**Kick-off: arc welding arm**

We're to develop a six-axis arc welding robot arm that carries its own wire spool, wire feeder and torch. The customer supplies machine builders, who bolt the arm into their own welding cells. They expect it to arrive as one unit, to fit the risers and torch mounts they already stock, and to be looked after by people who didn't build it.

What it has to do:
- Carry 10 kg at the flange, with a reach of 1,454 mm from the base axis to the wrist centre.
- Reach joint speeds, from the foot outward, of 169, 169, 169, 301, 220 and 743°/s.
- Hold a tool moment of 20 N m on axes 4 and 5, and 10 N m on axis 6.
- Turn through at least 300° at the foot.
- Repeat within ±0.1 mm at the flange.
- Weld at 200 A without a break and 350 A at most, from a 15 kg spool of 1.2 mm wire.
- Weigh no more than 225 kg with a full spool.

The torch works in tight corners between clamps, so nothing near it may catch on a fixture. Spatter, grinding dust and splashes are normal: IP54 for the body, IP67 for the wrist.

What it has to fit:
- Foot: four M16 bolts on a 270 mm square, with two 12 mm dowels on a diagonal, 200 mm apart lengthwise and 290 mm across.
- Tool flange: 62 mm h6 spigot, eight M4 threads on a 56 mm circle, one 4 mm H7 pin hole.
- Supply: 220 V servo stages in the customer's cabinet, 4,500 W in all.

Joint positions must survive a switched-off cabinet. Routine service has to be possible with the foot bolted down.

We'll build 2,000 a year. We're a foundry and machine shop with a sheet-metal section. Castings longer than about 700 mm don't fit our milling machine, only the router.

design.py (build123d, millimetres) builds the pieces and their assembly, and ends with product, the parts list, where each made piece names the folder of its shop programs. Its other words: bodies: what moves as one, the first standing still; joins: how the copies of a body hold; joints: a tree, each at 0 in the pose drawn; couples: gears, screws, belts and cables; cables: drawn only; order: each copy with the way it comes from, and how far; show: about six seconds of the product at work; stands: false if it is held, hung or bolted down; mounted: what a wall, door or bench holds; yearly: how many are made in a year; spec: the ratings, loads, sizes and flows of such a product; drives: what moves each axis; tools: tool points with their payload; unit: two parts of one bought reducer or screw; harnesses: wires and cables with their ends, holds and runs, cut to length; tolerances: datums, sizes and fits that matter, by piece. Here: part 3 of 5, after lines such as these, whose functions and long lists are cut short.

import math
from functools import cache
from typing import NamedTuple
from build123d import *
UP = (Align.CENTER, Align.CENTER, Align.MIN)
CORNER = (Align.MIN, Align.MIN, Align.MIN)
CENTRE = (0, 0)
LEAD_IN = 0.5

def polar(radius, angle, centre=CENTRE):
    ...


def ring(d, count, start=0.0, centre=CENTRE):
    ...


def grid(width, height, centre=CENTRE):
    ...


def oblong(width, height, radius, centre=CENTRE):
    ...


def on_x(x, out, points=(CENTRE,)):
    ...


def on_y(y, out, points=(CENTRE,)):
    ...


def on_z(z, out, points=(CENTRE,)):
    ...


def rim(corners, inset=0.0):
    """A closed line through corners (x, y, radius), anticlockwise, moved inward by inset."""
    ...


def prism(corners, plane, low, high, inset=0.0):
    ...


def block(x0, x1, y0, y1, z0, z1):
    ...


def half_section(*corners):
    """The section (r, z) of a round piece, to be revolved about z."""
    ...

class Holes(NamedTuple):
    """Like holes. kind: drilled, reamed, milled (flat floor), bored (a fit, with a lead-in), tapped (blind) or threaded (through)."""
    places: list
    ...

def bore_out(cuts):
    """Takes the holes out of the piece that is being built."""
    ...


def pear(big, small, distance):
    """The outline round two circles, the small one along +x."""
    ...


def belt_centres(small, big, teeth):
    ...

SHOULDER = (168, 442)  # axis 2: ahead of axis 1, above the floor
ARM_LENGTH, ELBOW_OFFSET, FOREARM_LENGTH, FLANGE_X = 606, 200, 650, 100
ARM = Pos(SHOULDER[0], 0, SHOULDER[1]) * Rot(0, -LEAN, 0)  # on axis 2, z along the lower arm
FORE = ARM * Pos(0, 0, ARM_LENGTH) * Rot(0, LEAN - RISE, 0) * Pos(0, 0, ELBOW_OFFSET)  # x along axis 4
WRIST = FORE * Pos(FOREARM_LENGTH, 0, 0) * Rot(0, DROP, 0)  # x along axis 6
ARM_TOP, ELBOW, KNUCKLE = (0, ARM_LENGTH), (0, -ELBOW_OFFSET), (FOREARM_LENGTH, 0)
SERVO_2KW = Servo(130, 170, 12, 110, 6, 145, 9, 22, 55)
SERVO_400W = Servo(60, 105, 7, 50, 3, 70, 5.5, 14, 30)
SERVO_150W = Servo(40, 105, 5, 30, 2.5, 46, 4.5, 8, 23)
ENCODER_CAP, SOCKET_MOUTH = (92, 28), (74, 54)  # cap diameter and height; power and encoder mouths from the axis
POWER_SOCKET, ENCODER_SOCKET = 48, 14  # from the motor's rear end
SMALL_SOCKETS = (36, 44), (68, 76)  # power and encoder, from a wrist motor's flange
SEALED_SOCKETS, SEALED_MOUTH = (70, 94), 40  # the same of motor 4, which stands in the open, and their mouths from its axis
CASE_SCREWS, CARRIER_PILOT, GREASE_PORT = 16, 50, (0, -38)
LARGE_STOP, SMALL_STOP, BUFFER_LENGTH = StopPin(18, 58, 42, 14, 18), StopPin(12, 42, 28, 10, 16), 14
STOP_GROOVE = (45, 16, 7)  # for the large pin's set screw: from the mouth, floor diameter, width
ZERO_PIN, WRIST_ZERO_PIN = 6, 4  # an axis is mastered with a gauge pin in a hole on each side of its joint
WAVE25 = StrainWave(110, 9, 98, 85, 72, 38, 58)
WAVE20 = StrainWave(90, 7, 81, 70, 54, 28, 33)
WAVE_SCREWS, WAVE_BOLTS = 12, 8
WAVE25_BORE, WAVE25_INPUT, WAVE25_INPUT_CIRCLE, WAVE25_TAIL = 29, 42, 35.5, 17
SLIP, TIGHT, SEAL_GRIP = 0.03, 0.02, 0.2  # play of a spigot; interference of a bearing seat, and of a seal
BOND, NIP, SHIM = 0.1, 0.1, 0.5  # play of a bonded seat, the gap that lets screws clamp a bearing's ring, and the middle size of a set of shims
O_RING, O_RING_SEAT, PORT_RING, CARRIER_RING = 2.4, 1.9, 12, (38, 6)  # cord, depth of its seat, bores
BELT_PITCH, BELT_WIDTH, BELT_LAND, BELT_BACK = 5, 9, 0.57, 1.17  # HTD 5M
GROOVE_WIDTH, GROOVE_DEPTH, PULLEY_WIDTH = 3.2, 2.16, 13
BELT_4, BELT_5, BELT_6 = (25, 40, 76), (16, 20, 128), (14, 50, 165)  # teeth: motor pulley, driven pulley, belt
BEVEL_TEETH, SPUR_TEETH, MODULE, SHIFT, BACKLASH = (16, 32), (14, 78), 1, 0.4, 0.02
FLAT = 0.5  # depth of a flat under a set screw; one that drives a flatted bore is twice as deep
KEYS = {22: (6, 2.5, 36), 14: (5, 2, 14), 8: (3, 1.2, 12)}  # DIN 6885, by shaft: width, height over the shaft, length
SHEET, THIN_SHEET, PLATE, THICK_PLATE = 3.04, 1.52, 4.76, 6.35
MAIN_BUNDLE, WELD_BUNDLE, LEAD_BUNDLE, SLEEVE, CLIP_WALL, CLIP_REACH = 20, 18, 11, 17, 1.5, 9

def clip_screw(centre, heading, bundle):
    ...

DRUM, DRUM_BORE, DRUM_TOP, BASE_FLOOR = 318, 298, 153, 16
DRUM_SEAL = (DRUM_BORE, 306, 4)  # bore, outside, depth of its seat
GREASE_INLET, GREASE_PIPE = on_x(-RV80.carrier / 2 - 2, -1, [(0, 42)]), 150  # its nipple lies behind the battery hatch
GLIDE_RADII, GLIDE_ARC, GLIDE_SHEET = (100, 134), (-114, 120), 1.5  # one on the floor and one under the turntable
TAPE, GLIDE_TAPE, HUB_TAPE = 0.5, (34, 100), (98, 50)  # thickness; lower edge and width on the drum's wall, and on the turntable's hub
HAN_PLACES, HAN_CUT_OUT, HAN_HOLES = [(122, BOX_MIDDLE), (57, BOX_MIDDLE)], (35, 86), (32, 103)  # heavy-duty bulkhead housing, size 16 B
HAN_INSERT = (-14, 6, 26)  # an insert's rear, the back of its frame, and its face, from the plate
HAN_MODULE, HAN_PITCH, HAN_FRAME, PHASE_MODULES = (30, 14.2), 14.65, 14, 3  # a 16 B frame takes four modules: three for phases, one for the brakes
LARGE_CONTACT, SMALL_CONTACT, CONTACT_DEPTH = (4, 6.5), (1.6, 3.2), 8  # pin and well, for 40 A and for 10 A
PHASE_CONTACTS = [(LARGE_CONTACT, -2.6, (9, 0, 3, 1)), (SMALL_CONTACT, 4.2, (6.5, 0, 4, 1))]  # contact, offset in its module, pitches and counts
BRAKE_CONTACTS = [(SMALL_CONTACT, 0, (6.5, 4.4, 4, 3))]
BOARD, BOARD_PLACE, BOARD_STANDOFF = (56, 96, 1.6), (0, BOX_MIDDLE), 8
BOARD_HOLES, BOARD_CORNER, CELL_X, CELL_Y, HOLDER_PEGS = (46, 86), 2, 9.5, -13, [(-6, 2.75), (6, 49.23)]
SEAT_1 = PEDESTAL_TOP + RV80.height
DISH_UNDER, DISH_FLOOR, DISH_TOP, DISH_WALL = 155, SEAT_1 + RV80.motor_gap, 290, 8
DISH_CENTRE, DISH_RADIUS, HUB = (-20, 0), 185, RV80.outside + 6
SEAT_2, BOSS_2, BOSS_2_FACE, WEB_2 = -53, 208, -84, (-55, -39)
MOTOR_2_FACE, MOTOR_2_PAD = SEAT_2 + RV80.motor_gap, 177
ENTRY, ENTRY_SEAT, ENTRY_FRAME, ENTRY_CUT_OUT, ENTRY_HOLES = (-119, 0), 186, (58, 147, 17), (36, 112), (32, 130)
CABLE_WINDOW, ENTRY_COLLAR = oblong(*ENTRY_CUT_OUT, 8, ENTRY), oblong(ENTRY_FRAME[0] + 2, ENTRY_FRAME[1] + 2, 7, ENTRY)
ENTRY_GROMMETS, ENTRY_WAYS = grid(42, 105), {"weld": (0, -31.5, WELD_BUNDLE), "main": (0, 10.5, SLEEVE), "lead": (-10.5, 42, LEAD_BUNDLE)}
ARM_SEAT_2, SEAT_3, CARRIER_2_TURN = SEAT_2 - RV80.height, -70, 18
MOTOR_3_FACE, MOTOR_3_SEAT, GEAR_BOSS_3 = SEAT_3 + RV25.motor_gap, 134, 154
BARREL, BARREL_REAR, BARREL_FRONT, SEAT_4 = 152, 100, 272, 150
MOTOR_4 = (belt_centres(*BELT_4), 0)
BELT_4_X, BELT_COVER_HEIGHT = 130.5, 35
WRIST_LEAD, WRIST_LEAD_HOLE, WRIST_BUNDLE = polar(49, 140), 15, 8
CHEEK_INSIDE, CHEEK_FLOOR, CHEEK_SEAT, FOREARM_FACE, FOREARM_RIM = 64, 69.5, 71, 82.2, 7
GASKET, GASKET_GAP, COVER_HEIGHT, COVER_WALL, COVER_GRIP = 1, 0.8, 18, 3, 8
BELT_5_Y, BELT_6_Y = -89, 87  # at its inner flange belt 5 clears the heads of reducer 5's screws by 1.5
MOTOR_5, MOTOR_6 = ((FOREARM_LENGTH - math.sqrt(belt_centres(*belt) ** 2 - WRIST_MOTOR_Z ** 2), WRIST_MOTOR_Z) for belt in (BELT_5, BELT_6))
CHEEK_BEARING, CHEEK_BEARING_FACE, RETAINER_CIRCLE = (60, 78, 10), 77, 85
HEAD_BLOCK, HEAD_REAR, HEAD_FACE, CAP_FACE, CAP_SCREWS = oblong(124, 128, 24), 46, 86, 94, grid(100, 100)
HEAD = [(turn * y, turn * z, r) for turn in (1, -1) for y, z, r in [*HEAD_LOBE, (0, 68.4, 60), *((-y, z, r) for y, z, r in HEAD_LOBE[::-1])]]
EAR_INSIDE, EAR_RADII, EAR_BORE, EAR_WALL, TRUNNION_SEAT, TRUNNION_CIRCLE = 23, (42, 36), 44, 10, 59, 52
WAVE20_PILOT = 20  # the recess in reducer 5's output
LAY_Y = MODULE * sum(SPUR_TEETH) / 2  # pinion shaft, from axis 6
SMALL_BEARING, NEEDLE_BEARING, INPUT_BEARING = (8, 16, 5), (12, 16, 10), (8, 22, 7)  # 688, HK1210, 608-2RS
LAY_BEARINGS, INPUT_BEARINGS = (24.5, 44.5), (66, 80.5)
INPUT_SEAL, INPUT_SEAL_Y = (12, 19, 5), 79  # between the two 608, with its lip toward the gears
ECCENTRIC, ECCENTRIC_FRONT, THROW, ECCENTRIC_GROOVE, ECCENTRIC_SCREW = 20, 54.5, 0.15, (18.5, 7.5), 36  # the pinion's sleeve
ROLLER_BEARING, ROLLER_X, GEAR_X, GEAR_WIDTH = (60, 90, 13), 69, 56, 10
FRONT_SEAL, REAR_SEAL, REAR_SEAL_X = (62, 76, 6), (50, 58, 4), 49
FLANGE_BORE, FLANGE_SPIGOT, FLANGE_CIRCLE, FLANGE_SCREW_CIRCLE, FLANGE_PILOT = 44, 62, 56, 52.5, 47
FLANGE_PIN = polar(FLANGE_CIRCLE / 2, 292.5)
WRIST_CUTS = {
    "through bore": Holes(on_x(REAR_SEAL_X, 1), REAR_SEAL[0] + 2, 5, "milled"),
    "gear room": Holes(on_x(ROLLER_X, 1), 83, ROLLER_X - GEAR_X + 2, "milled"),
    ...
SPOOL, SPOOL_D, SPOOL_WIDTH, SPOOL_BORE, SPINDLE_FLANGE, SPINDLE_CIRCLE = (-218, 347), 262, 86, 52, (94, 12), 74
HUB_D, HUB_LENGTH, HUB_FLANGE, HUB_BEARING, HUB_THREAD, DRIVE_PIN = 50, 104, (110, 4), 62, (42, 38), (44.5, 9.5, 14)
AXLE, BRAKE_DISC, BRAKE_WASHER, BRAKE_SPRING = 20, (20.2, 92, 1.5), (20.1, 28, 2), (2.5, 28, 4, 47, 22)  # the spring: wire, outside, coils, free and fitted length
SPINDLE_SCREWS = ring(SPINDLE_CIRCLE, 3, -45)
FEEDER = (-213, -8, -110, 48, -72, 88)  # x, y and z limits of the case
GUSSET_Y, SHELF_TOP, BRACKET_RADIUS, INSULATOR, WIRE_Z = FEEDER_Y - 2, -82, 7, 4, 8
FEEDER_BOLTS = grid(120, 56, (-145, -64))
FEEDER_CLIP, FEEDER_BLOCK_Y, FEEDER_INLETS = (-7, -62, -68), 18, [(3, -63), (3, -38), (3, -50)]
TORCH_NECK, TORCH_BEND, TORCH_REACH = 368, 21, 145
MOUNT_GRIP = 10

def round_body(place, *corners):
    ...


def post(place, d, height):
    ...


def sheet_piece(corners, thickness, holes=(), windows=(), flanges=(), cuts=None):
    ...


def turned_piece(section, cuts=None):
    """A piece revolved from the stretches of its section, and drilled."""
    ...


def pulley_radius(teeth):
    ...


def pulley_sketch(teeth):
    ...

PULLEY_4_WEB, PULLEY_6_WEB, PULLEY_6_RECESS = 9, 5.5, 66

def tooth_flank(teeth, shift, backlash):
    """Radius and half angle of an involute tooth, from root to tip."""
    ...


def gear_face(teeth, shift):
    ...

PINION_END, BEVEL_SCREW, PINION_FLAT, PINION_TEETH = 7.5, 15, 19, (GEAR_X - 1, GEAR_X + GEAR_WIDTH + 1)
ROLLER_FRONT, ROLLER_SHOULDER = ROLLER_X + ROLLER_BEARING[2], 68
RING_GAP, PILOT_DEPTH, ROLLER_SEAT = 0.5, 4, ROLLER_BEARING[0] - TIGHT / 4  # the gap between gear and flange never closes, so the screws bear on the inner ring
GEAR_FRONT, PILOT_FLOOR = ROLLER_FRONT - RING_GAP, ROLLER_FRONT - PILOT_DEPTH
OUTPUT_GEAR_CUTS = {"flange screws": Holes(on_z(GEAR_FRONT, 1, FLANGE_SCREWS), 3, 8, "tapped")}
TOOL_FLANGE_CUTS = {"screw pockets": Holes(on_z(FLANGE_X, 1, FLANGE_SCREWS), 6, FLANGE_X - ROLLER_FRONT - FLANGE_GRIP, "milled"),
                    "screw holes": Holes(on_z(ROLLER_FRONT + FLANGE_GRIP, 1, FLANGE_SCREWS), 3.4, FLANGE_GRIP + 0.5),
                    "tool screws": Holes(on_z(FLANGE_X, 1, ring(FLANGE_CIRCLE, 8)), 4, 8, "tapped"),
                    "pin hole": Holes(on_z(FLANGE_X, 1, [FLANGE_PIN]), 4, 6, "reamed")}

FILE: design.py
def output_gear_section():
    bore, track, seat, pilot, c = FLANGE_BORE / 2, REAR_SEAL[0] / 2, ROLLER_SEAT / 2, FLANGE_PILOT / 2, LEAD_IN
    return {"rear": [(track - 0.8, HEAD_REAR), (track, HEAD_REAR + 0.8), (track, GEAR_X)],
            "front": [(ROLLER_SHOULDER / 2, GEAR_X + GEAR_WIDTH), (ROLLER_SHOULDER / 2, ROLLER_X), (seat, ROLLER_X), (seat, GEAR_FRONT - c), (seat - c, GEAR_FRONT)],
            "bore": [(pilot + c, GEAR_FRONT), (pilot, GEAR_FRONT - c), (pilot, PILOT_FLOOR), (bore, PILOT_FLOOR)],
            "cable mouth": [(bore, HEAD_REAR + 4), (bore + 0.5, HEAD_REAR + 1), (bore + 1.5, HEAD_REAR)]}


def make_output_gear():
    with BuildPart() as gear:
        extrude(Pos(0, 0, GEAR_X) * gear_face(SPUR_TEETH[1], -SHIFT), GEAR_WIDTH, dir=(0, 0, 1))
        Hole(FLANGE_PILOT / 2, ROLLER_FRONT)
        add(turned_piece(output_gear_section(), OUTPUT_GEAR_CUTS))
    return gear.part


def tool_flange_section():
    bore, pilot, spigot, collar, c = FLANGE_BORE / 2, (FLANGE_PILOT - SLIP) / 2, FLANGE_SPIGOT / 2, ROLLER_SHOULDER / 2, LEAD_IN
    end = PILOT_FLOOR + RING_GAP
    return {"rear": [(pilot - c, end), (pilot, end + c), (pilot, ROLLER_FRONT), (collar, ROLLER_FRONT)],
            "front": [(collar, ROLLER_FRONT + 3), (spigot, ROLLER_FRONT + 3), (spigot, FLANGE_X - c), (spigot - c, FLANGE_X)],
            "bore": [(bore + c, FLANGE_X), (bore, FLANGE_X - c), (bore, end)]}


def make_tool_flange():
    return turned_piece(tool_flange_section(), TOOL_FLANGE_CUTS)


TRUNNION_GRIP, TRUNNION_FACE, TRUNNION_RECESS = 17, 79, 38
TRUNNION_CUTS = {"screw pockets": Holes(on_z(TRUNNION_FACE, 1, ring(TRUNNION_CIRCLE, 6, 30)), 6, TRUNNION_FACE - TRUNNION_SEAT - TRUNNION_GRIP, "milled"),
                 "screw holes": Holes(on_z(TRUNNION_SEAT + TRUNNION_GRIP, 1, ring(TRUNNION_CIRCLE, 6, 30)), 3.4, TRUNNION_GRIP + 0.5)}


def trunnion_section():
    pilot, journal, bore, nose, c = (EAR_BORE - SLIP) / 2, (CHEEK_BEARING[0] + TIGHT) / 2, (INPUT_BEARING[1] - TIGHT / 2) / 2, INPUT_BEARINGS[1] + INPUT_BEARING[2] - 0.5, LEAD_IN
    end, floor, inner, outer, rib = TRUNNION_SEAT - 3, INPUT_BEARINGS[0] - c, INPUT_BEARINGS[0] + INPUT_BEARING[2], INPUT_BEARINGS[1], INPUT_BEARING[1] / 2 - 2.5
    return {"journal": [(pilot - c, end), (pilot, end + c), (pilot, TRUNNION_SEAT), (journal - c, TRUNNION_SEAT), (journal, TRUNNION_SEAT + c), (journal, CHEEK_BEARING_FACE),
                        (journal + 2, CHEEK_BEARING_FACE)],
            "nose": [(journal + 2, TRUNNION_FACE), (bore + 4, TRUNNION_FACE), (bore + 4, nose)], "outer seat": [(bore + c, nose), (bore, nose - c), (bore, outer)],
            "rib": [(rib, outer), (rib, INPUT_SEAL_Y), (INPUT_SEAL[1] / 2, INPUT_SEAL_Y), (INPUT_SEAL[1] / 2, inner + c), (INPUT_SEAL[1] / 2 + 0.2, inner)],
            "inner seat": [(bore, inner), (bore, floor + c), (bore + c, floor)], "recess": [(TRUNNION_RECESS / 2, floor), (TRUNNION_RECESS / 2, end)]}


def make_trunnion():  # z is measured from axis 6
    return turned_piece(trunnion_section(), TRUNNION_CUTS)


ECCENTRIC_SLOT = (3.175, 2)


def eccentric_bore():
    rear, front, c, waist = SMALL_BEARING[1] / 2, (NEEDLE_BEARING[1] - TIGHT) / 2, 0.3, NEEDLE_BEARING[1] / 2 - 1
    start, shoulder = LAY_BEARINGS[0], LAY_BEARINGS[0] + SMALL_BEARING[2]
    return {"rear": [(rear + c, start), (rear, start + c), (rear, shoulder), (waist, shoulder)],
            "front": [(waist, LAY_BEARINGS[1]), (front, LAY_BEARINGS[1]), (front, ECCENTRIC_FRONT - c), (front + c, ECCENTRIC_FRONT)]}


def make_eccentric_sleeve():  # carries the pinion's bearings; turned by its slot until the spur gears' tightest place has 0.02 of play, and locked by a set screw
    (floor, width), (slot, depth), bore = ECCENTRIC_GROOVE, ECCENTRIC_SLOT, eccentric_bore()
    with BuildPart() as sleeve:
        with Locations((0, THROW, LAY_BEARINGS[0])):
            Cylinder((ECCENTRIC - TIGHT / 2) / 2, ECCENTRIC_FRONT - LAY_BEARINGS[0], align=UP)
        revolve(half_section((0, LAY_BEARINGS[0]), *bore["rear"], *bore["front"], (0, ECCENTRIC_FRONT)), mode=Mode.SUBTRACT)
        revolve(half_section(*grid(4, width, (floor / 2 + 2, ECCENTRIC_SCREW))), mode=Mode.SUBTRACT)
        add(block(0, ECCENTRIC, -slot / 2, slot / 2, ECCENTRIC_FRONT - depth, ECCENTRIC_FRONT), mode=Mode.SUBTRACT)
    return sleeve.part


def centring_plug_profile():
    nose, seat, c = (WAVE20_PILOT - TIGHT / 2) / 2, (WAVE20_PILOT + 2 * TIGHT) / 2, LEAD_IN
    return [(nose - c, -2), (nose, c - 2), (nose, 1), (seat, 2), (seat, EAR_WALL), (seat + 1, EAR_WALL), (seat + 1, EAR_WALL + 2)]


def make_centring_plug():  # centres the wrist on reducer 5 from a bore that is cut in line with the trunnion's
    return turned((0, -2), *centring_plug_profile(), (0, EAR_WALL + 2))


SMALL_STOP_CUTS = {"screw": Holes(on_z(-SMALL_STOP.socket, -1), 6, 12, "tapped")}

def stop_pin_section(pin):
    r, neck, step, c = (pin.d - SLIP) / 2, pin.neck / 2, pin.free - BUFFER_LENGTH, LEAD_IN
    return {"shank": [(r - c, -pin.socket), (r, c - pin.socket), (r, step)], "neck": [(neck, step), (neck, pin.free - c), (neck - c, pin.free)], "axis": [(0, pin.free), (0, -pin.socket)]}


def make_large_stop_pin():  # z is measured from the socket's mouth
    middle, floor, width = STOP_GROOVE
    with BuildPart() as pin:
        add(turned_piece(stop_pin_section(LARGE_STOP)))
        revolve(half_section(*grid(4, width, (floor / 2 + 2, -middle))), mode=Mode.SUBTRACT)
    return pin.part


def make_small_stop_pin():
    return turned_piece(stop_pin_section(SMALL_STOP), SMALL_STOP_CUTS)


CAP_GRIP, CAP_STEP, CAP_SPIGOT = 2.5, (110, 1.5), ROLLER_BEARING[1] - 2 * SLIP
CAP_JOINT, CAP_GROOVE = HEAD_FACE + NIP, (118, 3.2)  # the O-ring's groove: middle diameter and width
# The shim between spigot and outer ring is picked from 0.2 to 0.8 in steps of 0.05, so that the loose cap stands 0.05 to 0.1 off the housing
ROLLER_SHIM, CAP_REAR = (80, ROLLER_BEARING[1] - 0.2, SHIM), ROLLER_FRONT + SHIM
WRIST_CAP_CUTS = {"seal lip": Holes(on_z(CAP_FACE, 1), 71, CAP_FACE - CAP_REAR + 0.5, "milled"),
                  "seal bore": Holes(on_z(CAP_REAR, -1), FRONT_SEAL[1], CAP_FACE - 1.5 - CAP_REAR, "bored"),
                  "screw pockets": Holes(on_z(HEAD_FACE + CAP_GRIP, 1, CAP_SCREWS), 8, 0, "milled", 5),
                  "screw holes": Holes(on_z(HEAD_FACE + CAP_GRIP, 1, CAP_SCREWS), 4.5, CAP_GRIP + 0.5),
                  "zero holes": Holes(on_z(CAP_JOINT, -1, [(-39, 55), (39, -55)]), WRIST_ZERO_PIN, CAP_FACE - HEAD_FACE, "reamed")}  # for a gauge that takes the flange's pin


def make_wrist_cap():
    with BuildPart() as cap:
        add(prism(HEAD, Plane.XY, CAP_JOINT, CAP_FACE - CAP_STEP[1]))
        with Locations((0, 0, CAP_JOINT)):
            Cylinder(CAP_STEP[0] / 2, CAP_FACE - CAP_JOINT, align=UP)
        with Locations((0, 0, CAP_REAR)):  # clamps the bearing's outer ring
            Cylinder(CAP_SPIGOT / 2, CAP_JOINT - CAP_REAR, align=UP)
        revolve(half_section(*grid(CAP_GROOVE[1], 2 * O_RING_SEAT, (CAP_GROOVE[0] / 2, HEAD_FACE))), mode=Mode.SUBTRACT)
        bore_out(WRIST_CAP_CUTS)
    return cap.part


HUB_Z = SPINDLE_FLANGE[1] + BRAKE_DISC[2]
SPOOL_Z, SPRING_Z = HUB_Z + HUB_FLANGE[1], HUB_Z + HUB_BEARING + BRAKE_WASHER[2]
AXLE_END, BRAKE_NUT_Z = SPRING_Z + 12, SPRING_Z + BRAKE_SPRING[4]
SPINDLE_LENGTH, SPINDLE_THREAD = BRAKE_NUT_Z + 17, 10
SPINDLE_CUTS = {"bracket screws": Holes(on_z(0, -1, SPINDLE_SCREWS), 8, SPINDLE_FLANGE[1], "threaded")}


def spindle_section():
    r, stud, (flange, thick) = AXLE / 2 - 0.05, SPINDLE_THREAD / 2, SPINDLE_FLANGE
    return {"flange": [(flange / 2, 0)], "axle": [(flange / 2, thick), (r, thick), (r, AXLE_END - 1), (r - 1, AXLE_END), (stud, AXLE_END), (stud, SPINDLE_LENGTH - 1), (stud - 1, SPINDLE_LENGTH)],
            "axis": [(0, SPINDLE_LENGTH), (0, 0)]}


def make_spool_spindle():
    return turned_piece(spindle_section(), SPINDLE_CUTS)


def make_brake_spring():  # 150 N, for a drag of 2.5 N m
    wire, outside, _, _, length = BRAKE_SPRING
    return make_sleeve(outside - 2 * wire, outside, length)


def make_battery_board():
    pegs = [(side * CELL_X + x, CELL_Y + y, 2.6) for side in (-1, 1) for x, y in HOLDER_PEGS]
    return sheet_piece(oblong(*BOARD[:2], BOARD_CORNER), BOARD[2], [(*at, 3.2) for at in grid(*BOARD_HOLES)] + pegs)


# ================================================================ bought pieces
CAP_HEAD = {3: (5.5, 2.5), 4: (7, 3), 5: (8.5, 4), 6: (10, 5), 8: (13, 6), 10: (16, 8), 14: (21, 12)}  # ISO 4762: head, key
BUTTON_HEAD = {3: (5.7, 2), 4: (7.6, 2.5)}  # ISO 7380


def hexagon(across_flats, low, high):
    return prism(ring(across_flats / math.cos(math.pi / 6), 6), Plane.XY, low, high)


def turned(*corners):
    with BuildPart() as piece:
        revolve(half_section(*corners))
    return piece.part


@cache
def make_screw(kind, d, length):
    r, c = d / 2, min(0.12 * d, 0.6)
    shank = [(0, -length), (r - c, -length), (r, c - length), (r, 0)]
    with BuildPart() as screw:
        if kind == "Cap screw":
            (head, key), top = CAP_HEAD[d], d
            revolve(half_section(*shank, (head / 2, 0), (head / 2, 0.9 * d), (0.45 * head, d), (0, d)))
        elif kind == "Button screw":
            (head, key), top = BUTTON_HEAD[d], 0.55 * d
            revolve(half_section(*shank, (head / 2, 0), (head / 2, 0.15 * top), (0.45 * head, 0.4 * top), (0.21 * head, top), (0, top)))
        else:
            key, top = d / 2, 0
            revolve(half_section(*shank, (0, 0)))
        add(hexagon(key, top - 0.55 * (top or d), top), mode=Mode.SUBTRACT)
    return screw.part


def make_nut(d, across_flats, height):
    with BuildPart() as nut:
        add(hexagon(across_flats, 0, height))
        Hole(d / 2)
    return nut.part


WASHER_M6, BRACKET_WASHER = (6.4, 12, 1.6), (10.5, 20, 2)  # ISO 7089
WASHER_M4, WASHER_M10 = (4.3, 12, 1), (10.5, 30, 2.5)  # ISO 7093


def make_sleeve(bore, outside, length):
    return turned((bore / 2, 0), (outside / 2, 0), (outside / 2, length), (bore / 2, length))


def make_insulating_bush(size, bore, length):
    hole, collar, height = size
    return turned((bore / 2, -length), (hole / 2 - 0.25, -length), (hole / 2 - 0.25, 0), (collar / 2, 0), (collar / 2, height), (bore / 2, height))


def make_brake_nut():
    with BuildPart() as nut:
        add(hexagon(16, 0, 8.4))
        revolve(half_section((0, 8), (7.5, 8), (7.5, 11.4, 1), (0, 11.4)))
        Hole(SPINDLE_THREAD / 2)
    return nut.part


LOCK_WASHER = 0.6


def make_lock_washer():  # DIN 6798 A, M5
    with BuildPart() as washer:
        with BuildSketch():
            Circle(5)
            Circle(2.65, mode=Mode.SUBTRACT)
            with PolarLocations(5, 11):
                Rectangle(2.4, 0.5, mode=Mode.SUBTRACT)
        extrude(amount=LOCK_WASHER)
    return washer.part


def make_dowel():
    return turned((0, 0), (1.6, 0), (2, 0.4), (2, 9.6), (1.6, 10), (0, 10))


def make_o_ring(bore, cord=O_RING):
    with BuildPart() as o_ring:
        Torus((bore + cord) / 2, cord / 2)
    return o_ring.part


def o_ring_groove(spigot, middle):
    return half_section(*grid(4, 3.2, (spigot / 2, middle)))


def rotor_section(servo, play):
    r, core, start, end = servo.shaft / 2, 0.28 * servo.frame + 10 * play, servo.flange + 8 - 10 * play, 0.5 * servo.length + 10 * play
    return half_section((0, -servo.shaft_length), (r + play - 0.5, -servo.shaft_length), (r + play, 0.5 - servo.shaft_length), (r + play, start), (core, start), (core, end),
                        (r + play, end), (r + play, 0.85 * servo.length + play), (0, 0.85 * servo.length + play))


def make_servo_case(servo):
    """Flange face on z = 0, shaft down, sockets toward +x."""
    f, large = servo.frame, servo.frame > 100
    top, pilot = servo.length - large * ENCODER_CAP[1], (servo.spigot - SLIP) / 2
    notch = f - servo.circle * math.sqrt(0.5) + (2.3 if large else 1.8) * servo.hole
    with BuildPart() as case:
        add(prism(oblong(f, f, 0.07 * f), Plane.XY, 0, top))
        add([prism(oblong(notch, notch, 0.7 * servo.hole, at), Plane.XY, servo.flange, top) for at in grid(f, f)], mode=Mode.SUBTRACT)
        revolve(half_section((0, -servo.spigot_height), (pilot - 0.5, -servo.spigot_height), (pilot, 0.5 - servo.spigot_height), (pilot, 0), (0, 0)))
        bore_out({"screws": Holes(on_z(servo.flange, 1, ring(servo.circle, 4, 45)), servo.hole, servo.flange)})
        for z in (servo.flange + 0.08 * f, 0.72 * top):  # joints of the end shields
            extrude(Plane.XY.offset(z) * Face(rim(grid(f + 2, f + 2)), [rim(grid(f - 1.2, f - 1.2))]), 0.8, mode=Mode.SUBTRACT)
        if large:
            revolve(o_ring_groove(servo.spigot, -servo.spigot_height / 2), mode=Mode.SUBTRACT)
            revolve(half_section((0, top), (58, top), (58, top + 5), (ENCODER_CAP[0] / 2, top + 5), (ENCODER_CAP[0] / 2, servo.length, 4), (0, servo.length)))
            flutes = [block(f / 2 - 2.5, f, y - 1.5, y + 1.5, 28, top) for y in range(-30, 31, 6)]
            add([flute.rotate(Axis.Z, turn) for flute in flutes for turn in (0, 90, 180, 270)], mode=Mode.SUBTRACT)
            for mouth, z, size in zip(SOCKET_MOUTH, (servo.length - POWER_SOCKET, servo.length - ENCODER_SOCKET), (30, 24)):
                add([prism(oblong(size, size, 3, (0, z)), Plane.YZ, 40, mouth - 4), post(on_x(40, 1, [(0, z)])[0], 0.6 * size, mouth - 40)])
            add(prism(oblong(52, 48, 4, (0, top - 26)), Plane.YZ, 40, f / 2 + 3))  # terminal box
            add([make_screw("Button screw", 4, 4).moved(place) for place in on_z(top + 5, 1, ring(105, 4, 45)) + on_x(f / 2 + 3, 1, grid(42, 38, (0, top - 26)))])
            add([make_screw("Cap screw", 5, 4).moved(place) for start in (32, 58) for place in on_z(top, 1, ring(135, 4, start))])  # tie bolts
        elif servo == SERVO_400W:
            flutes = [block(f / 2 - 1, f, y - 1, y + 1, 14, 0.7 * top) for y in (-12, 12)]
            add([flute.rotate(Axis.Z, turn) for flute in flutes for turn in (90, 180, 270)], mode=Mode.SUBTRACT)
            add(prism(oblong(24, 88, 3, (0, top - 46)), Plane.YZ, f / 2 - 1, f / 2 + 4))  # lead duct
            add([post(on_x(f / 2, 1, [(0, z)])[0], d, SEALED_MOUTH - f / 2) for z, d in zip(SEALED_SOCKETS, (14, 10))])
        else:
            add([block(f / 2 - 1, f / 2 + 9, -6, 6, *span) for span in SMALL_SOCKETS])
        revolve(rotor_section(servo, 0.05), mode=Mode.SUBTRACT)
    return case.part


def shaft_key(d, start):
    """The key of a shaft, on its -x side."""
    width, proud, length = KEYS[d]
    return prism(oblong(width, length, width / 2, (0, start + length / 2)), Plane.YZ, -d / 2 - proud, 0)


def keyway(d, low, high):
    width, proud, _ = KEYS[d]
    return block(-d / 2 - proud - 0.3, 0, -width / 2, width / 2, low, high)


def make_servo_shaft(servo):
    r, end = servo.shaft / 2, -servo.shaft_length
    with BuildPart() as shaft:
        revolve(rotor_section(servo, 0))
        if servo.frame > 100:
            add(shaft_key(servo.shaft, end + 4))
            add(post(Pos(0, 0, end), 6, 16), mode=Mode.SUBTRACT)
        else:
            add(shaft_key(servo.shaft, end + 1))
            add(block(r - FLAT, r + 1, -r, r, end, end + 15), mode=Mode.SUBTRACT)
    return shaft.part


INPUT_GEAR_END = -92


def make_input_gear():
    r, end = (SERVO_2KW.shaft + SLIP) / 2, -SERVO_2KW.shaft_length
    with BuildPart() as gear:
        revolve(half_section((3.3, INPUT_GEAR_END), (9, INPUT_GEAR_END), (10, INPUT_GEAR_END + 1), (10, end - 5), (18, end - 3), (18, -12), (r, -12), (r, end), (3.3, end)))
        add(keyway(SERVO_2KW.shaft, end, 0), mode=Mode.SUBTRACT)
    return gear.part


def carrier_section(unit, play):
    r = (unit.carrier - SLIP) / 2 + play
    return half_section((0, -6 - play), (r, -6 - play), (r, -2), (r + 4, 2), (r, 6), (r, 14), (r + 4, 18), (r, 22), (r, unit.height - 1), (r - 1, unit.height), (0, unit.height))


def make_cycloidal_case(unit):
    """The case seats on z = 0, and the carrier looks up."""
    r, nose = (unit.spigot - SLIP) / 2, unit.flange + 6
    with BuildPart() as case:
        revolve(half_section((19, -unit.spigot_depth), (r - 1, -unit.spigot_depth), (r, 1 - unit.spigot_depth), (r, 0), (unit.outside / 2, 0),
                             (unit.outside / 2, unit.flange), (r, unit.flange), (r, nose), (19, nose)))
        revolve(carrier_section(unit, 0.05), mode=Mode.SUBTRACT)
        revolve(o_ring_groove(unit.spigot, -unit.spigot_depth / 2), mode=Mode.SUBTRACT)
        bore_out({"screws": Holes(on_z(unit.flange, 1, ring(unit.circle, CASE_SCREWS)), 1.1 * unit.screw, unit.flange)})
    return case.part


def make_cycloidal_carrier(unit):
    with BuildPart() as carrier:
        revolve(carrier_section(unit, 0))
        bore_out({"bolts": Holes(on_z(unit.height, 1, unit.bolts), unit.bolt, 1.8 * unit.bolt), "pilot": Holes(on_z(unit.height, 1), CARRIER_PILOT, 5),
                  "input": Holes(on_z(unit.height, 1), 22, 60), "grease way": Holes(on_z(unit.height, 1, [GREASE_PORT]), 6, 60)})
    return carrier.part


def wave_output_section(unit, bore, play):
    r, low = (unit.output - SLIP) / 2 + play, unit.height - 16
    return half_section((bore, low - play), (r, low - play), (r, low + 3), (r + 3, low + 6), (r, low + 9), (r, unit.height - 0.5), (r - 0.5, unit.height), (bore, unit.height))


def make_wave_housing(unit, shaft):
    """The flange seats on z = 0, and the output looks up."""
    r = (unit.body - SLIP) / 2
    with BuildPart() as housing:
        revolve(half_section((shaft / 2 + 0.05, -unit.flange), (unit.outside / 2, -unit.flange), (unit.outside / 2, 0), (r, 0), (r, unit.height - 4), (r - 1, unit.height - 3),
                             (shaft / 2 + 0.05, unit.height - 3)))
        revolve(wave_output_section(unit, 0, 0.05), mode=Mode.SUBTRACT)
        bore_out({"screws": Holes(on_z(0, 1, ring(unit.circle, WAVE_SCREWS)), 4.5, unit.flange)})
    return housing.part


def make_wave_output(unit, shaft, pilot):
    with BuildPart() as output:
        revolve(wave_output_section(unit, shaft / 2 + 0.45, 0))
        bore_out({"bolts": Holes(on_z(unit.height, 1, ring(unit.output_circle, WAVE_BOLTS)), 5, 11), "pilot": Holes(on_z(unit.height, 1), pilot, 2.5)})
    return output.part


def make_reducer_4_input():
    bore, r, hub = WAVE25_BORE / 2, (WAVE25_INPUT - SLIP) / 2, -WAVE25.flange - 0.4
    with BuildPart() as shaft:
        revolve(half_section((bore, -WAVE25_TAIL), (r, -WAVE25_TAIL), (r, hub), (17.5, hub), (17.5, WAVE25.height - 4), (bore, WAVE25.height - 4)))
        bore_out({"pulley screws": Holes(on_z(-WAVE25_TAIL, -1, ring(WAVE25_INPUT_CIRCLE, 6)), 3, 6.5)})
    return shaft.part


def make_reducer_5_input():
    r, end = SERVO_150W.shaft / 2, -SERVO_150W.shaft_length
    with BuildPart() as shaft:
        revolve(half_section((0, end), (r - 0.5, end), (r, end + 0.5), (r, -WAVE20.flange), (7, -WAVE20.flange), (7, WAVE20.height - 4), (0, WAVE20.height - 4)))
        add(shaft_key(SERVO_150W.shaft, end + 1))
        add(block(r - FLAT, r + 1, -r, r, end, end + 14), mode=Mode.SUBTRACT)
    return shaft.part


def make_flanged_pulley(teeth, bore, set_screw):
    with BuildPart() as pulley:
        extrude(pulley_sketch(teeth), PULLEY_WIDTH / 2, both=True)
        with Locations((0, 0, PULLEY_WIDTH / 2 - 0.5), (0, 0, 0.5 - PULLEY_WIDTH / 2)):
            Cylinder(pulley_radius(teeth) + 2, 1)
        Hole((bore + SLIP) / 2)
        add([post(on_x(0, 1)[0], set_screw, 30), keyway(bore, -PULLEY_WIDTH, PULLEY_WIDTH)], mode=Mode.SUBTRACT)
    return pulley.part


def belt_point(belt, s, out=0.0):
    """The point that lies s along a belt's pitch line and out beyond it; the motor's pulley is at the origin, the other along +x."""
    r1, r2, centres = belt[0] * BELT_PITCH / (2 * math.pi), belt[1] * BELT_PITCH / (2 * math.pi), belt_centres(*belt)
    a = math.asin((r1 - r2) / centres)
    run, wrap = centres * math.cos(a), r2 * (math.pi - 2 * a)
    if s < run:
        return (r1 + out) * math.sin(a) + s * math.cos(a), (r1 + out) * math.cos(a) - s * math.sin(a)
    if s < run + wrap:
        return polar(r2 + out, math.degrees(math.pi / 2 - a - (s - run) / r2), (centres, 0))
    s -= run + wrap
    if s < run:
        return centres + (r2 + out) * math.sin(a) - s * math.cos(a), -(r2 + out) * math.cos(a) - s * math.sin(a)
    return polar(r1 + out, math.degrees(a - math.pi / 2 - (s - run) / r1))


def make_belt(belt):
    tooth = [(-1.5, 0), (-0.7, 1.85), (0.7, 1.85), (1.5, 0)]
    inside = [belt_point(belt, (k + 0.5) * BELT_PITCH + along, 0.05 - BELT_LAND - depth) for k in range(belt[2]) for along, depth in tooth]
    small, big = (pulley_radius(teeth) + BELT_LAND + BELT_BACK for teeth in belt[:2])
    with BuildPart() as loop:
        extrude(Plane.XY.offset(-BELT_WIDTH / 2) * Face(rim(pear(small, big, belt_centres(*belt))), [Wire.make_polygon(inside)]), BELT_WIDTH, dir=(0, 0, 1))
    return loop.part


def make_inner_ring(size):
    bore, p, width, h = size[0] / 2, (size[0] + size[1]) / 4, size[2], size[2] / 4
    return turned((bore + 0.4, 0), (p - 0.5, 0), (p - 0.5, h), (p, h), (p + h, 2 * h), (p, 3 * h), (p - 0.5, 3 * h), (p - 0.5, width), (bore + 0.4, width), (bore, width - 0.4), (bore, 0.4))


def make_outer_ring(size):
    r, p, width, h = size[1] / 2, (size[0] + size[1]) / 4 + 0.25, size[2], size[2] / 4
    return turned((p, 0), (r - 0.4, 0), (r, 0.4), (r, width - 0.4), (r - 0.4, width), (p, width), (p, 3 * h), (p + h, 2 * h), (p, h))


def make_small_inner_ring(size):
    return make_sleeve(size[0], 0.68 * size[0] + 0.32 * size[1], size[2])


def make_small_outer_ring(size):
    return make_sleeve(0.63 * size[0] + 0.37 * size[1], *size[1:])


NEEDLE, NEEDLE_COUNT, NEEDLE_WALL = 1.5, 18, 0.5


def make_needle_cup():
    bore, outside, width = NEEDLE_BEARING
    with BuildPart() as cup:
        Cylinder(outside / 2, width)
        fillet(cup.edges().filter_by(GeomType.CIRCLE), 0.8 * NEEDLE_WALL)  # drawn and rolled over
        Cylinder(outside / 2 - NEEDLE_WALL, width - 2 * NEEDLE_WALL, mode=Mode.SUBTRACT)
        Cylinder(bore / 2 + 0.2 * NEEDLE, width, mode=Mode.SUBTRACT)  # the lips keep the cage in
    return Pos(0, 0, width / 2) * cup.part


def make_needles():
    bore, _, width = NEEDLE_BEARING
    middle, room = (bore + NEEDLE) / 2, width - 2 * NEEDLE_WALL
    with BuildPart() as needles:
        Cylinder(middle + 0.25 * NEEDLE, room - 0.2)  # the cage
        Cylinder(middle - 0.2 * NEEDLE, room, mode=Mode.SUBTRACT)
        with PolarLocations(middle, NEEDLE_COUNT):
            Cylinder(NEEDLE / 2 - 0.01, room - 0.4 * NEEDLE - 0.6)
    return Pos(0, 0, width / 2) * needles.part


def make_drum_seal():
    """Its lip leans outward on the turntable's machined underside."""
    bore, r, seat, top = DRUM_SEAL[0] / 2, DRUM_SEAL[1] / 2 + SEAL_GRIP, -DRUM_SEAL[2], DISH_UNDER - DRUM_TOP + 0.3
    return turned((bore, seat), (r, seat), (r, -1), (bore + 1.5, -1), (r, top), (r - 1.2, top), (bore, -0.5))


def make_glide_tape(middle, low, width):
    with BuildPart() as tape:
        revolve(half_section(*grid(TAPE, width, (middle / 2, low + width / 2))).rotate(Axis.Z, GLIDE_ARC[0]), revolution_arc=GLIDE_ARC[1] - GLIDE_ARC[0])
    return tape.part


def make_grease_pipe():
    with BuildPart() as pipe:
        revolve(half_section((0, -10), (4.4, -10), (5, -9.4), (5, GREASE_PIPE), (2.5, GREASE_PIPE + 3), (3.25, GREASE_PIPE + 6), (2.2, GREASE_PIPE + 8), (0, GREASE_PIPE + 8)))
        add(hexagon(11, GREASE_PIPE - 10, GREASE_PIPE))
        Hole(1.5)
    return pipe.part


def make_lip_seal(size):
    r, h, w = size[0] / 2, (size[1] + SEAL_GRIP * (2 if size[1] > 120 else 1) - size[0]) / 2, size[2]
    return turned(*[(r + a * h, b * w) for a, b in ((0.25, 0), (1, 0), (1, 1), (0.72, 1), (0.72, 0.3), (0.42, 0.3), (0.35, 0.9), (0.2, 0.9), (0, 0.7))])


def make_sealing_cap():
    r = (EAR_BORE + 3.5 * SEAL_GRIP) / 2
    return turned((0, 0), (r, 0), (r, 5), (r - 2, 5), (r - 2, 1.5), (0, 1.5))


def make_grease_plug():
    with BuildPart() as plug:
        revolve(half_section((0, -8), (4.4, -8), (5, -7.4), (5, 0), (7, 0), (7, 3), (0, 3)))
        add(hexagon(5, -2, 3), mode=Mode.SUBTRACT)
    return plug.part


def make_taper_plug(d, length):  # DIN 906
    r, c = d / 2, 0.075 * d
    with BuildPart() as plug:
        revolve(half_section((0, -length), (r - c, -length), (r, c - length), (r, -c), (r - c, 0), (0, 0)))
        add(hexagon(r, -length / 2, 0), mode=Mode.SUBTRACT)
    return plug.part


def make_buffer(pin):
    return make_sleeve(pin.neck + BOND / 2, pin.buffer, BUFFER_LENGTH)


def make_clip(bundle, nut=0):
    """A lined P-clip: the cable runs along x, and the foot lies on z = 0."""
    r = bundle / 2 + CLIP_WALL
    with BuildPart() as clip:
        with BuildSketch(Plane.YZ):
            Rectangle(bundle / 2 + CLIP_REACH + 6, 2, align=CORNER[:2])
            with Locations((0, r + 0.2)):
                Circle(r)
                Circle(bundle / 2, mode=Mode.SUBTRACT)
        extrude(amount=6, both=True)
        with Locations(clip_screw(CENTRE, 0, bundle)):
            if nut:
                Cylinder(4.5, nut, align=UP)
            Hole(2.5 if nut else 2.65)
    return clip.part


def make_gland(thread, bundle):
    r = thread / 2
    with BuildPart() as gland:
        revolve(half_section((0, -9), (r, -9), (r, 6), (r + 1.5, 6), (r + 1.5, 16, 4), (0, 16)))
        add(hexagon(thread + 4, 0, 4))
        Hole(bundle / 2)
    return gland.part


def make_grommet():
    r = (WRIST_LEAD_HOLE + SEAL_GRIP) / 2
    return turned((WRIST_BUNDLE / 2, 0), (r, 0), (r, 14), (WRIST_BUNDLE / 2, 14))


def make_edge_guard():
    """A strip that lines the turntable's cable window, with a lip over the machined edge below."""
    with BuildPart() as strip:
        extrude(Plane.XY.offset(DISH_UNDER) * Face(rim(CABLE_WINDOW), [rim(CABLE_WINDOW, 1)]), DISH_FLOOR - DISH_UNDER, dir=(0, 0, 1))
        extrude(Plane.XY.offset(DISH_UNDER - 1) * Face(rim(CABLE_WINDOW, -3), [rim(CABLE_WINDOW, 1)]), 1, dir=(0, 0, 1))
        add(post(Pos(0, 0, DISH_UNDER - 1), HUB + 3, 1), mode=Mode.SUBTRACT)  # the lip is trimmed along the hub
    return strip.part


def make_entry_frame():
    with BuildPart() as frame:
        extrude(Face(rim(oblong(*ENTRY_FRAME[:2], 6)), [rim(ENTRY_GROMMETS)]), ENTRY_FRAME[2], dir=(0, 0, 1))
        with Locations(*grid(*ENTRY_HOLES)):
            Hole(2.25)
    return frame.part


def make_entry_grommets():
    with BuildPart() as rubber:
        add(prism(ENTRY_GROMMETS, Plane.XY, 2, ENTRY_FRAME[2] - 1, -1.5))
        for x, y, bundle in ENTRY_WAYS.values():
            with Locations((x, y)):
                Hole(bundle / 2)
    return rubber.part


def make_entry_gasket():
    return sheet_piece(oblong(*ENTRY_FRAME[:2], 6), GASKET, [(*at, 4.5) for at in grid(*ENTRY_HOLES)], [oblong(42, ENTRY_CUT_OUT[1], 3)])


def make_han_housing():
    with BuildPart() as housing:
        add([prism(oblong(45, 113, 4), Plane.XY, 0, 5), prism(oblong(43, 93, 5), Plane.XY, 0, 28)])
        for s in (-1, 1):  # locking levers
            lever = [(s * 20, 14, 3), (s * 38, 12, 3), (s * 54, 38, 3), (s * 50, 50, 2), (s * 42, 40, 2), (s * 30, 40, 3), (s * 22, 50, 1)][::s]
            add([prism(lever, Plane.YZ, x, x + 3) for x in (-24, 21)] + [post(on_x(-24, 1, [(s * 44, 34)])[0], 7, 48)])
        add(prism(oblong(*HAN_CUT_OUT, 3), Plane.XY, 0, 28), mode=Mode.SUBTRACT)
        bore_out({"screws": Holes(on_z(5, 1, grid(*HAN_HOLES)), 4.5, 5)})
    return housing.part


def make_han_insert():
    rear, frame, face = HAN_INSERT
    with BuildPart() as insert:
        add([prism(oblong(*HAN_CUT_OUT, 3), Plane.XY, frame, face), prism(oblong(30, 70, 3), Plane.XY, rear, frame)])
        with Locations((0, 0, face)):
            with GridLocations(6.5, 6.5, 4, 10):
                Hole(1.3, 6)
    return insert.part


def make_han_power_insert():  # it has the pins, as the cabinet's cable is the live side
    rear, frame, face = HAN_INSERT
    modules = [((k - PHASE_MODULES / 2) * HAN_PITCH, contacts) for k, contacts in enumerate([PHASE_CONTACTS] * PHASE_MODULES + [BRAKE_CONTACTS])]
    with BuildPart() as insert:
        add([prism(oblong(*HAN_CUT_OUT, 3), Plane.XY, frame, frame + HAN_FRAME)] + [prism(oblong(*HAN_MODULE, 1, (0, y)), Plane.XY, rear, face) for y, _ in modules])
        with BuildSketch(Plane.XY.offset(face)):
            for y, contacts in modules:
                for (pin, well), offset, pattern in contacts:
                    with Locations((0, y + offset)), GridLocations(*pattern):
                        Circle(well / 2)
                        Circle(pin / 2, mode=Mode.SUBTRACT)
        extrude(amount=-CONTACT_DEPTH, mode=Mode.SUBTRACT)
    return insert.part


def make_weld_terminal():
    with BuildPart() as terminal:
        revolve(half_section((0, -22), (12.5, -22), (12.5, 0), (28, 0), (28, 5, 1), (16, 5), (16, 20, 2), (13, 20), (13, 34, 3), (0, 34)))
        add(prism(oblong(24, 22, 4, (0, 40)), Plane.YZ, -2.5, 2.5))
        bore_out({"screws": Holes(on_z(5, 1, ring(44, 2, 90)), 4.5, 5)})
    return terminal.part


def make_feeder_socket():
    with BuildPart() as socket:
        add(prism(oblong(38, 38, 4), Plane.XY, 0, 3))
        revolve(half_section((0, -14), (12.5, -14), (12.5, 7), (17.5, 7), (17.5, 20, 2), (0, 20)))
        bore_out({"screws": Holes(on_z(3, 1, grid(31, 31)), 3.4, 3)})
    return socket.part


def make_gas_fitting():
    with BuildPart() as fitting:
        revolve(half_section((0, -14), (6, -14), (6, 0), (7, 0), (7, 11), (5, 11), (5, 14), (0, 14)))
        add(hexagon(17, 0, 5))
        Hole(2)
    return fitting.part


def make_signal_socket():
    return turned((0, -14), (6, -14), (6, 0), (17, 0), (17, 5, 1), (9, 5), (9, 12), (6, 12), (6, 6), (0, 6))


def make_standoff():
    with BuildPart() as standoff:
        add([hexagon(5.5, 0, BOARD_STANDOFF), post(Pos(0, 0, -3), 3, 3)])
        add(post(Pos(0, 0, 2), 3, BOARD_STANDOFF), mode=Mode.SUBTRACT)
    return standoff.part

def make_spool():
    bore, r, w = SPOOL_BORE / 2, SPOOL_D / 2, SPOOL_WIDTH
    with BuildPart() as spool:
        revolve(half_section((bore, 0), (r, 0), (r, 4), (r - 5, 4), (r - 5, w - 4), (r, w - 4), (r, w), (76, w), (75, w - 1.5), (73, w - 1.5), (72, w), (bore, w)))
        add(post(Pos(DRIVE_PIN[0], 0), 10, 20), mode=Mode.SUBTRACT)
    return spool.part


def make_spool_hub():
    (flange, thick), bore, nut, end = HUB_FLANGE, AXLE / 2 + 0.1, HUB_THREAD[0] / 2, HUB_FLANGE[1] + HUB_LENGTH
    with BuildPart() as hub:
        revolve(half_section((bore, 0), (flange / 2, 0), (flange / 2, thick), (HUB_D / 2, thick), (HUB_D / 2, end - 1), (HUB_D / 2 - 1, end), (nut, end), (nut, end - HUB_THREAD[1]),
                             (nut - 2, end - HUB_THREAD[1]), (nut - 2, HUB_BEARING), (bore, HUB_BEARING)))
        add(post(Pos(DRIVE_PIN[0], 0, thick), *DRIVE_PIN[1:]))
    return hub.part


KNOB_THREAD = (-16, 20)  # from the face that bears on the spool


def make_spool_knob():
    (low, high), r, skirt = KNOB_THREAD, HUB_THREAD[0] / 2, HUB_D / 2 + 0.3
    return turned((0, high), (r - 4, high), (r - 4, low), (r - 1, low), (r, low + 1), (r, high), (skirt, high), (skirt, 0), (36, 0), (35, 24, 3), (0, 24))


def make_conduit_fitting():
    with BuildPart() as fitting:
        revolve(half_section((0, -58), (3, -58), (3.5, -36), (6, -34), (6, 12), (13, 12), (8, 108), (0, 108)))
        add(hexagon(19, 0, 6))
        Hole(1)
    return fitting.part


def feeder_section():
    _, _, y0, y1, z0, z1 = FEEDER
    return [(y0, z0), (y1, z0), (y1, z1 - 13), (y1 - 13, z1), (y0 + 13, z1), (y0, z1 - 13)]


def feeder_door_zone():
    x0, x1, _, y1, z0, z1 = FEEDER
    return prism([(y1 - 9, z0 + 2), (y1 + 1, z0 + 2), (y1 + 1, z1), (-24, z1), (-24, z1 - 24), (y1 - 9, z1 - 24)], Plane.YZ, x0 - 1, x1 + 1)


def feeder_shell():
    return prism(feeder_section(), Plane.YZ, *FEEDER[:2]) - prism(feeder_section(), Plane.YZ, FEEDER[0] + 1.5, FEEDER[1] - 1.5, 1.5)


FEEDER_WINDOW, FEEDER_LATCH = oblong(124, 66, 5, (-118, 6)), (-118, -32)


def feeder_latch_boss():
    return round_body(on_y(FEEDER[3], 1, [FEEDER_LATCH])[0], (0, -3), (17, -3), (17, 2.5, 1.5), (0, 2.5))


def make_feeder_case():
    x0, x1, y0, _, z0, z1 = FEEDER
    rail = SHELF_TOP + INSULATOR
    with BuildPart() as case:
        add(feeder_shell() - feeder_door_zone())
        for x in (x0 + 15, x1 - 77):  # louvres
            for z in (52, 35, -12, -30, -48):
                add(prism([(y0 - 3, z - 4), (y0 + 0.5, z - 4), (y0 + 0.5, z + 6)], Plane.YZ, x, x + 62))
                add(block(x + 2, x + 60, y0 - 2, y0 + 2, z - 7, z - 3), mode=Mode.SUBTRACT)
        for x in (x0 + 42, x1 - 40):  # hinges
            add([block(x - 13, x + 13, -48, -8, z1, z1 + 4), post(on_x(x - 13, 1, [(-28, z1 + 6)])[0], 10, 26)])
        add([block(x - 8, x + 8, y0, 20, rail, z0 + 6) for x in {x for x, _ in FEEDER_BOLTS}])
        add(block(x1 - 11, FEEDER_CLIP[0], FEEDER_CLIP[1] - 9, FEEDER_CLIP[1] + 9, z0 + 2, -40))  # pad for the cable clip
        add(block(x0 + 6, x1 - 6, y0, y0 + 3, rail + 1, z0 + 1))  # base rail
        add([make_screw("Button screw", 3, 3).moved(place) for place in on_y(y0, -1, [(x, z0 + 5) for x in (x0 + 30, (x0 + x1) / 2, x1 - 30)])])
        add([block(x0 + 1, x1 - 1, -28, -26, z0 + 1, z1 - 1), block(-190, -100, -27, -8, -40, 56), post(on_y(-27, -1, [(-145, 0)])[0], 76, 75)])  # partition and gear motor
        add(block(x1 - 1, x1 + 20, FEEDER_BLOCK_Y, 36, z0 + 1, -31))  # terminal block for current, control and gas
        add([post(place, 30, 14) for place in on_y(-8, 1, grid(48, 31, (-145, WIRE_Z)))])  # feed rolls
        add(round_body(on_x(x0, -1, [(0, WIRE_Z)])[0], (1, -1), (17, -1), (17, 8), (13, 10), (8, 90), (1, 90)))  # wire inlet
        add(round_body(on_x(x0, -1, [(-66, 30)])[0], (0, -1), (20, -1), (20, 3), (15, 3), (15, 22), (12, 22), (12, 8), (0, 8)))  # remote socket
        add([post(place, 13, 10) for place in on_x(x0 + 1, -1, [(-86, -14), (-58, -28), (-88, -36)])])  # inch and purge buttons, fuse
        add([hexagon(16, -1, 24).moved(place) for place in on_x(x0, -1, [(-92, -58), (-46, -58), (-20, -58)])])  # gas and water couplings
        add(round_body(on_x(x1, 1, [(0, WIRE_Z)])[0], (1, -1), (16, -1), (16, 3), (8, 6), (1, 6)))  # torch outlet
        bore_out({"feet": Holes(on_z(rail, -1, FEEDER_BOLTS), 6, 10), "clip screw": Holes(on_x(FEEDER_CLIP[0], 1, [clip_screw(FEEDER_CLIP[1:], 0, WELD_BUNDLE)]), 5, 10)})
    return case.part


def make_feeder_door():
    with BuildPart() as door:
        add(feeder_shell() & feeder_door_zone())
        add(prism(FEEDER_WINDOW, Plane.XZ, -60, -40), mode=Mode.SUBTRACT)
        add([feeder_latch_boss(), post(on_y(FEEDER[3], 1, [FEEDER_LATCH])[0], 20, 5), prism(oblong(7, 22, 2, FEEDER_LATCH), Plane.XZ, -FEEDER[3] - 12, -FEEDER[3])])
        add([round_body(place, (0, -1), (2.5, -1), (2.5, 1.2, 1), (0, 1.2)) for place in on_y(FEEDER[3], 1, grid(137, 80, (-118, 5)))])  # rivets
    return door.part


def make_feeder_window():
    with BuildPart() as window:
        add(prism(FEEDER_WINDOW, Plane.XZ, -FEEDER[3], 1.5 - FEEDER[3]))
        add([prism(FEEDER_WINDOW, Plane.XZ, y - FEEDER[3], y + 0.6 - FEEDER[3], -2) for y in (-0.6, 1.5)])  # lips
        add(feeder_latch_boss(), mode=Mode.SUBTRACT)
    return window.part


MOUNT_SCREWS = ring(FLANGE_CIRCLE, 4, 45)


def make_torch_mount():
    """Along z from the tool flange's face; the arm lies on the -y side."""
    with BuildPart() as mount:
        revolve(half_section((FLANGE_SPIGOT / 2 + 0.02, -4), (36, -4), (36, 27, 2), (20, 27), (20, 0), (FLANGE_SPIGOT / 2 + 0.02, 0)))
        add(prism([(-41, 20, 3), (-28, 20), (-28, 88, 6), (-14, 100), (-14, 122), (-26, 122), (-41, 106, 4)], Plane.YZ, -13, 13))
        revolve(half_section((0, 94), (23, 94), (23, 124, 2), (0, 124)))
        add(block(-9, 9, 20, 31, 98, 120))  # the clamp's ears, slit and screws
        add(block(-0.75, 0.75, 0, 31, 94, 124), mode=Mode.SUBTRACT)
        add([make_screw("Cap screw", 4, 16).moved(place) for place in on_x(-9, -1, [(26, 103.5), (26, 114.5)])])
        bore_out({"torch seat": Holes(on_z(124, 1), 32, 32), "screws": Holes(on_z(MOUNT_GRIP, 1, MOUNT_SCREWS), 4.5, MOUNT_GRIP),
                  "screw pockets": Holes(on_z(27, 1, MOUNT_SCREWS), 8, 27 - MOUNT_GRIP), "pin hole": Holes(on_z(0, -1, [FLANGE_PIN]), 4.05, 6)})
    return mount.part


def make_torch_body():
    return turned((1, 118), (9, 118), (12, 135), (12, 172), (15, 172), (15, 194), (16, 194), (16, 224), (19, 224), (19, 300), (15, 304), (15, 314), (12, 316), (12, 322), (1, 322))


def make_torch_nut():
    with BuildPart() as nut:
        add(hexagon(42, 247, 282))
        Hole(19, 300)
    return nut.part


def torch_line(reach):
    """Where the bent neck lies, reach beyond its bend."""
    return Pos(0, 0, TORCH_NECK) * Rot(TORCH_BEND, 0, 0) * Pos(0, 0, reach)


def make_torch_neck():
    end = torch_line(80).position
    with BuildPart() as neck:
        with BuildSketch(Plane.XY.offset(330)):
            Circle(7)
        sweep(path=Wire((Plane.YZ * rim([(0, 330), (0, TORCH_NECK, 100), (end.Y, end.Z)])).edges()[1:]))
        add(prism(oblong(26, 32, 3, (0, -2)), Plane.XY, 322, 347))
        add(block(-0.5, 0.5, -18, -7.5, 322, 347), mode=Mode.SUBTRACT)  # the clamp's slit and sunk screws
        add([post(place, 8, 5) for place in on_x(8.5, 1, [(-12, 329), (-12, 340)])], mode=Mode.SUBTRACT)
        add([make_screw("Cap screw", 4, 16).moved(place) for place in on_x(8.5, 1, [(-12, 329), (-12, 340)])])
    return neck.part


def make_torch_nozzle():
    return turned((0.6, 80), (9, 80), (10, 81), (10, 92), (9.3, 92), (9.3, 94), (10, 94), (10, 125), (9.4, 125), (8, TORCH_REACH), (6.5, TORCH_REACH), (8, 100), (3, 100), (3, TORCH_REACH - 2), (0.6, TORCH_REACH - 2))


# ================================================================ where the pieces stand
def way(place, x=0, y=0, z=1):
    return (place * Pos(x, y, z)).position - place.position


def point(place, x=0, y=0, z=0):
    return (place * Pos(x, y, z)).position


def aimed(place, direction):
    """The place, turned about its z until its x points along direction."""
    return Plane(place.position, direction, way(place)).location


def belt_drive(belt, motor, driven):
    """The belt's place, and its two pulleys' places with a groove on a tooth of the belt."""
    place, centres = aimed(motor, driven.position - motor.position), belt_centres(*belt)
    first, second = belt_point(belt, (belt[2] - 1.5) * BELT_PITCH), belt_point(belt, (centres // BELT_PITCH + 3.5) * BELT_PITCH)
    return place, aimed(motor, way(place, *first, 0)), aimed(driven, way(place, second[0] - centres, second[1], 0))


def bevel_gear(teeth, mate, phase):
    """A straight bevel gear on a right-angled pair; the cone's apex is the origin."""
    cone, reach = math.atan2(teeth, mate), MODULE * math.hypot(teeth, mate) / 2
    along, normal, virtual = Vector(math.sin(cone), 0, math.cos(cone)), Vector(math.cos(cone), 0, -math.sin(cone)), teeth / math.cos(cone)
    flank = tooth_flank(virtual, 0, 2 * BACKLASH)
    flank[0] = (flank[0][0] - 0.3, flank[0][1])
    toe = 1 - 5 / reach
    heel = [along * (reach - 0.1) + normal * (u - MODULE * virtual / 2) + Vector(0, v, 0) for u, v in [polar(r, -a) for r, a in flank] + [polar(r, a) for r, a in flank[::-1]]]
    tooth = Solid.make_loft([Wire.make_polygon([p * k for p in heel]) for k in (1, toe + 0.01)], ruled=True)
    root, back = along * reach - normal * 1.25 * MODULE, along * reach - normal * 2.8 * MODULE
    blank = round_body(Pos(), (0, root.Z * toe + 0.4), (root.X * toe - 0.4 / math.tan(cone), root.Z * toe + 0.4), (root.X * toe, root.Z * toe), (root.X, root.Z), (back.X, back.Z), (0, back.Z))
    return blank.fuse(*[tooth.rotate(Axis.Z, phase + 360 * k / teeth) for k in range(teeth)])


def make_bevel_pinion():
    journal, start, end = (INPUT_BEARING[0] - TIGHT / 4) / 2, INPUT_BEARINGS[0] - SHIM - LAY_Y, INPUT_BEARINGS[1] + INPUT_BEARING[2] - LAY_Y
    flat, tip = INPUT_BEARING[0] / 2 - 2 * FLAT, end + PULLEY_6_WEB + 0.2
    mesh = Plane(BEVEL_PINION).to_local_coords(point(WRIST, 10, LAY_Y, 0))
    with BuildPart() as pinion:
        add(bevel_gear(*BEVEL_TEETH, math.degrees(math.atan2(mesh.Y, mesh.X))))
        revolve(half_section((0, 16), (5.4, 16), (5.4, start), (journal, start), (journal, tip), (0, tip)))
        add(prism([(flat, 2), (flat, -2), (flat - 1, -4), (5, -4), (5, 4), (flat - 1, 4)], Plane.XY, end, tip), mode=Mode.SUBTRACT)  # driven by the pulley
        add(post(Pos(0, 0, end - 4), 4, 12), mode=Mode.SUBTRACT)
    return pinion.part


def make_bevel_wheel():
    with BuildPart() as wheel:
        add(bevel_gear(*BEVEL_TEETH[::-1], 180 / BEVEL_TEETH[1] - 180 / SPUR_TEETH[0]))
        revolve(half_section((0, 9), (7.5, 9), (7.5, PINION_FLAT), (5.2, PINION_FLAT), (5.2, LAY_BEARINGS[0]), (0, LAY_BEARINGS[0])))
        Hole(SMALL_BEARING[0] / 2)
        add(block((SMALL_BEARING[0] + SLIP) / 2 - 2 * FLAT, 5, -3, 3, 8, PINION_FLAT - 0.5))  # the bore's flat
        add(post(on_x(0, 1, [(0, BEVEL_SCREW)])[0], 4, 9), mode=Mode.SUBTRACT)
    return wheel.part


def clip_place(z, out, centre, heading):
    return aimed(on_z(z, out, [centre])[0], Vector(*polar(out, heading)))


def saddle_place(y, centre, heading):
    return on_y(y, -1, [centre])[0] * Rot(0, 0, heading)


REDUCER_1 = on_z(SEAT_1, -1)[0] * Rot(0, 0, 90)
REDUCER_2, CARRIER_2 = on_y(SEAT_2, -1, [SHOULDER])[0], ARM * on_y(SEAT_2, -1)[0] * Rot(0, 0, CARRIER_2_TURN)
REDUCER_3, CARRIER_3 = FORE * on_y(SEAT_3, -1, [ELBOW])[0], ARM * on_y(SEAT_3, -1, [ARM_TOP])[0]
REDUCER_4 = FORE * on_x(SEAT_4, 1)[0]
REDUCER_5, OUTPUT_5 = FORE * on_y(-CHEEK_SEAT, 1, [KNUCKLE])[0], WRIST * on_y(-CHEEK_SEAT, 1)[0] * Rot(0, 0, 22.5)
MOTORS = [on_z(DISH_FLOOR, 1)[0] * Rot(0, 0, 90), on_y(MOTOR_2_FACE, 1, [SHOULDER])[0] * Rot(0, 0, 180), FORE * on_y(MOTOR_3_FACE, 1, [ELBOW])[0] * Rot(0, 0, 90),
          FORE * on_x(SEAT_4 + THICK_PLATE, 1, [MOTOR_4])[0] * Rot(0, 0, -90), FORE * on_y(-CHEEK_SEAT, 1, [MOTOR_5])[0] * Rot(0, 0, 180), FORE * on_y(CHEEK_SEAT, -1, [MOTOR_6])[0] * Rot(0, 0, 180)]
DRIVE_4 = belt_drive(BELT_4, FORE * on_x(BELT_4_X, 1, [MOTOR_4])[0], FORE * on_x(BELT_4_X, 1)[0])
DRIVE_5 = belt_drive(BELT_5, *(FORE * p for p in on_y(BELT_5_Y, 1, [MOTOR_5, KNUCKLE])))
DRIVE_6 = belt_drive(BELT_6, *(FORE * p for p in on_y(BELT_6_Y, -1, [MOTOR_6, KNUCKLE])))
PULLEY_4, PULLEY_6 = (drive[2] * Pos(0, 0, -PULLEY_WIDTH / 2) for drive in (DRIVE_4, DRIVE_6))
AXIS_4, AXIS_5, AXIS_6 = FORE * on_x(0, 1)[0], WRIST * on_y(0, 1)[0], WRIST * on_x(0, 1)[0]
WRIST_PORTS = [WRIST * WRIST_CUTS[f"grease {port}"].places[0] * Pos(0, 0, -1) for port in ("inlet", "outlet")]
CHEEK = FORE * on_y(CHEEK_BEARING_FACE, 1, [KNUCKLE])[0]
LAY_SLEEVE = WRIST * on_x(0, 1, [(LAY_Y, 0)])[0]
LAY = LAY_SLEEVE * Rot(0, 0, 180 / SPUR_TEETH[0])
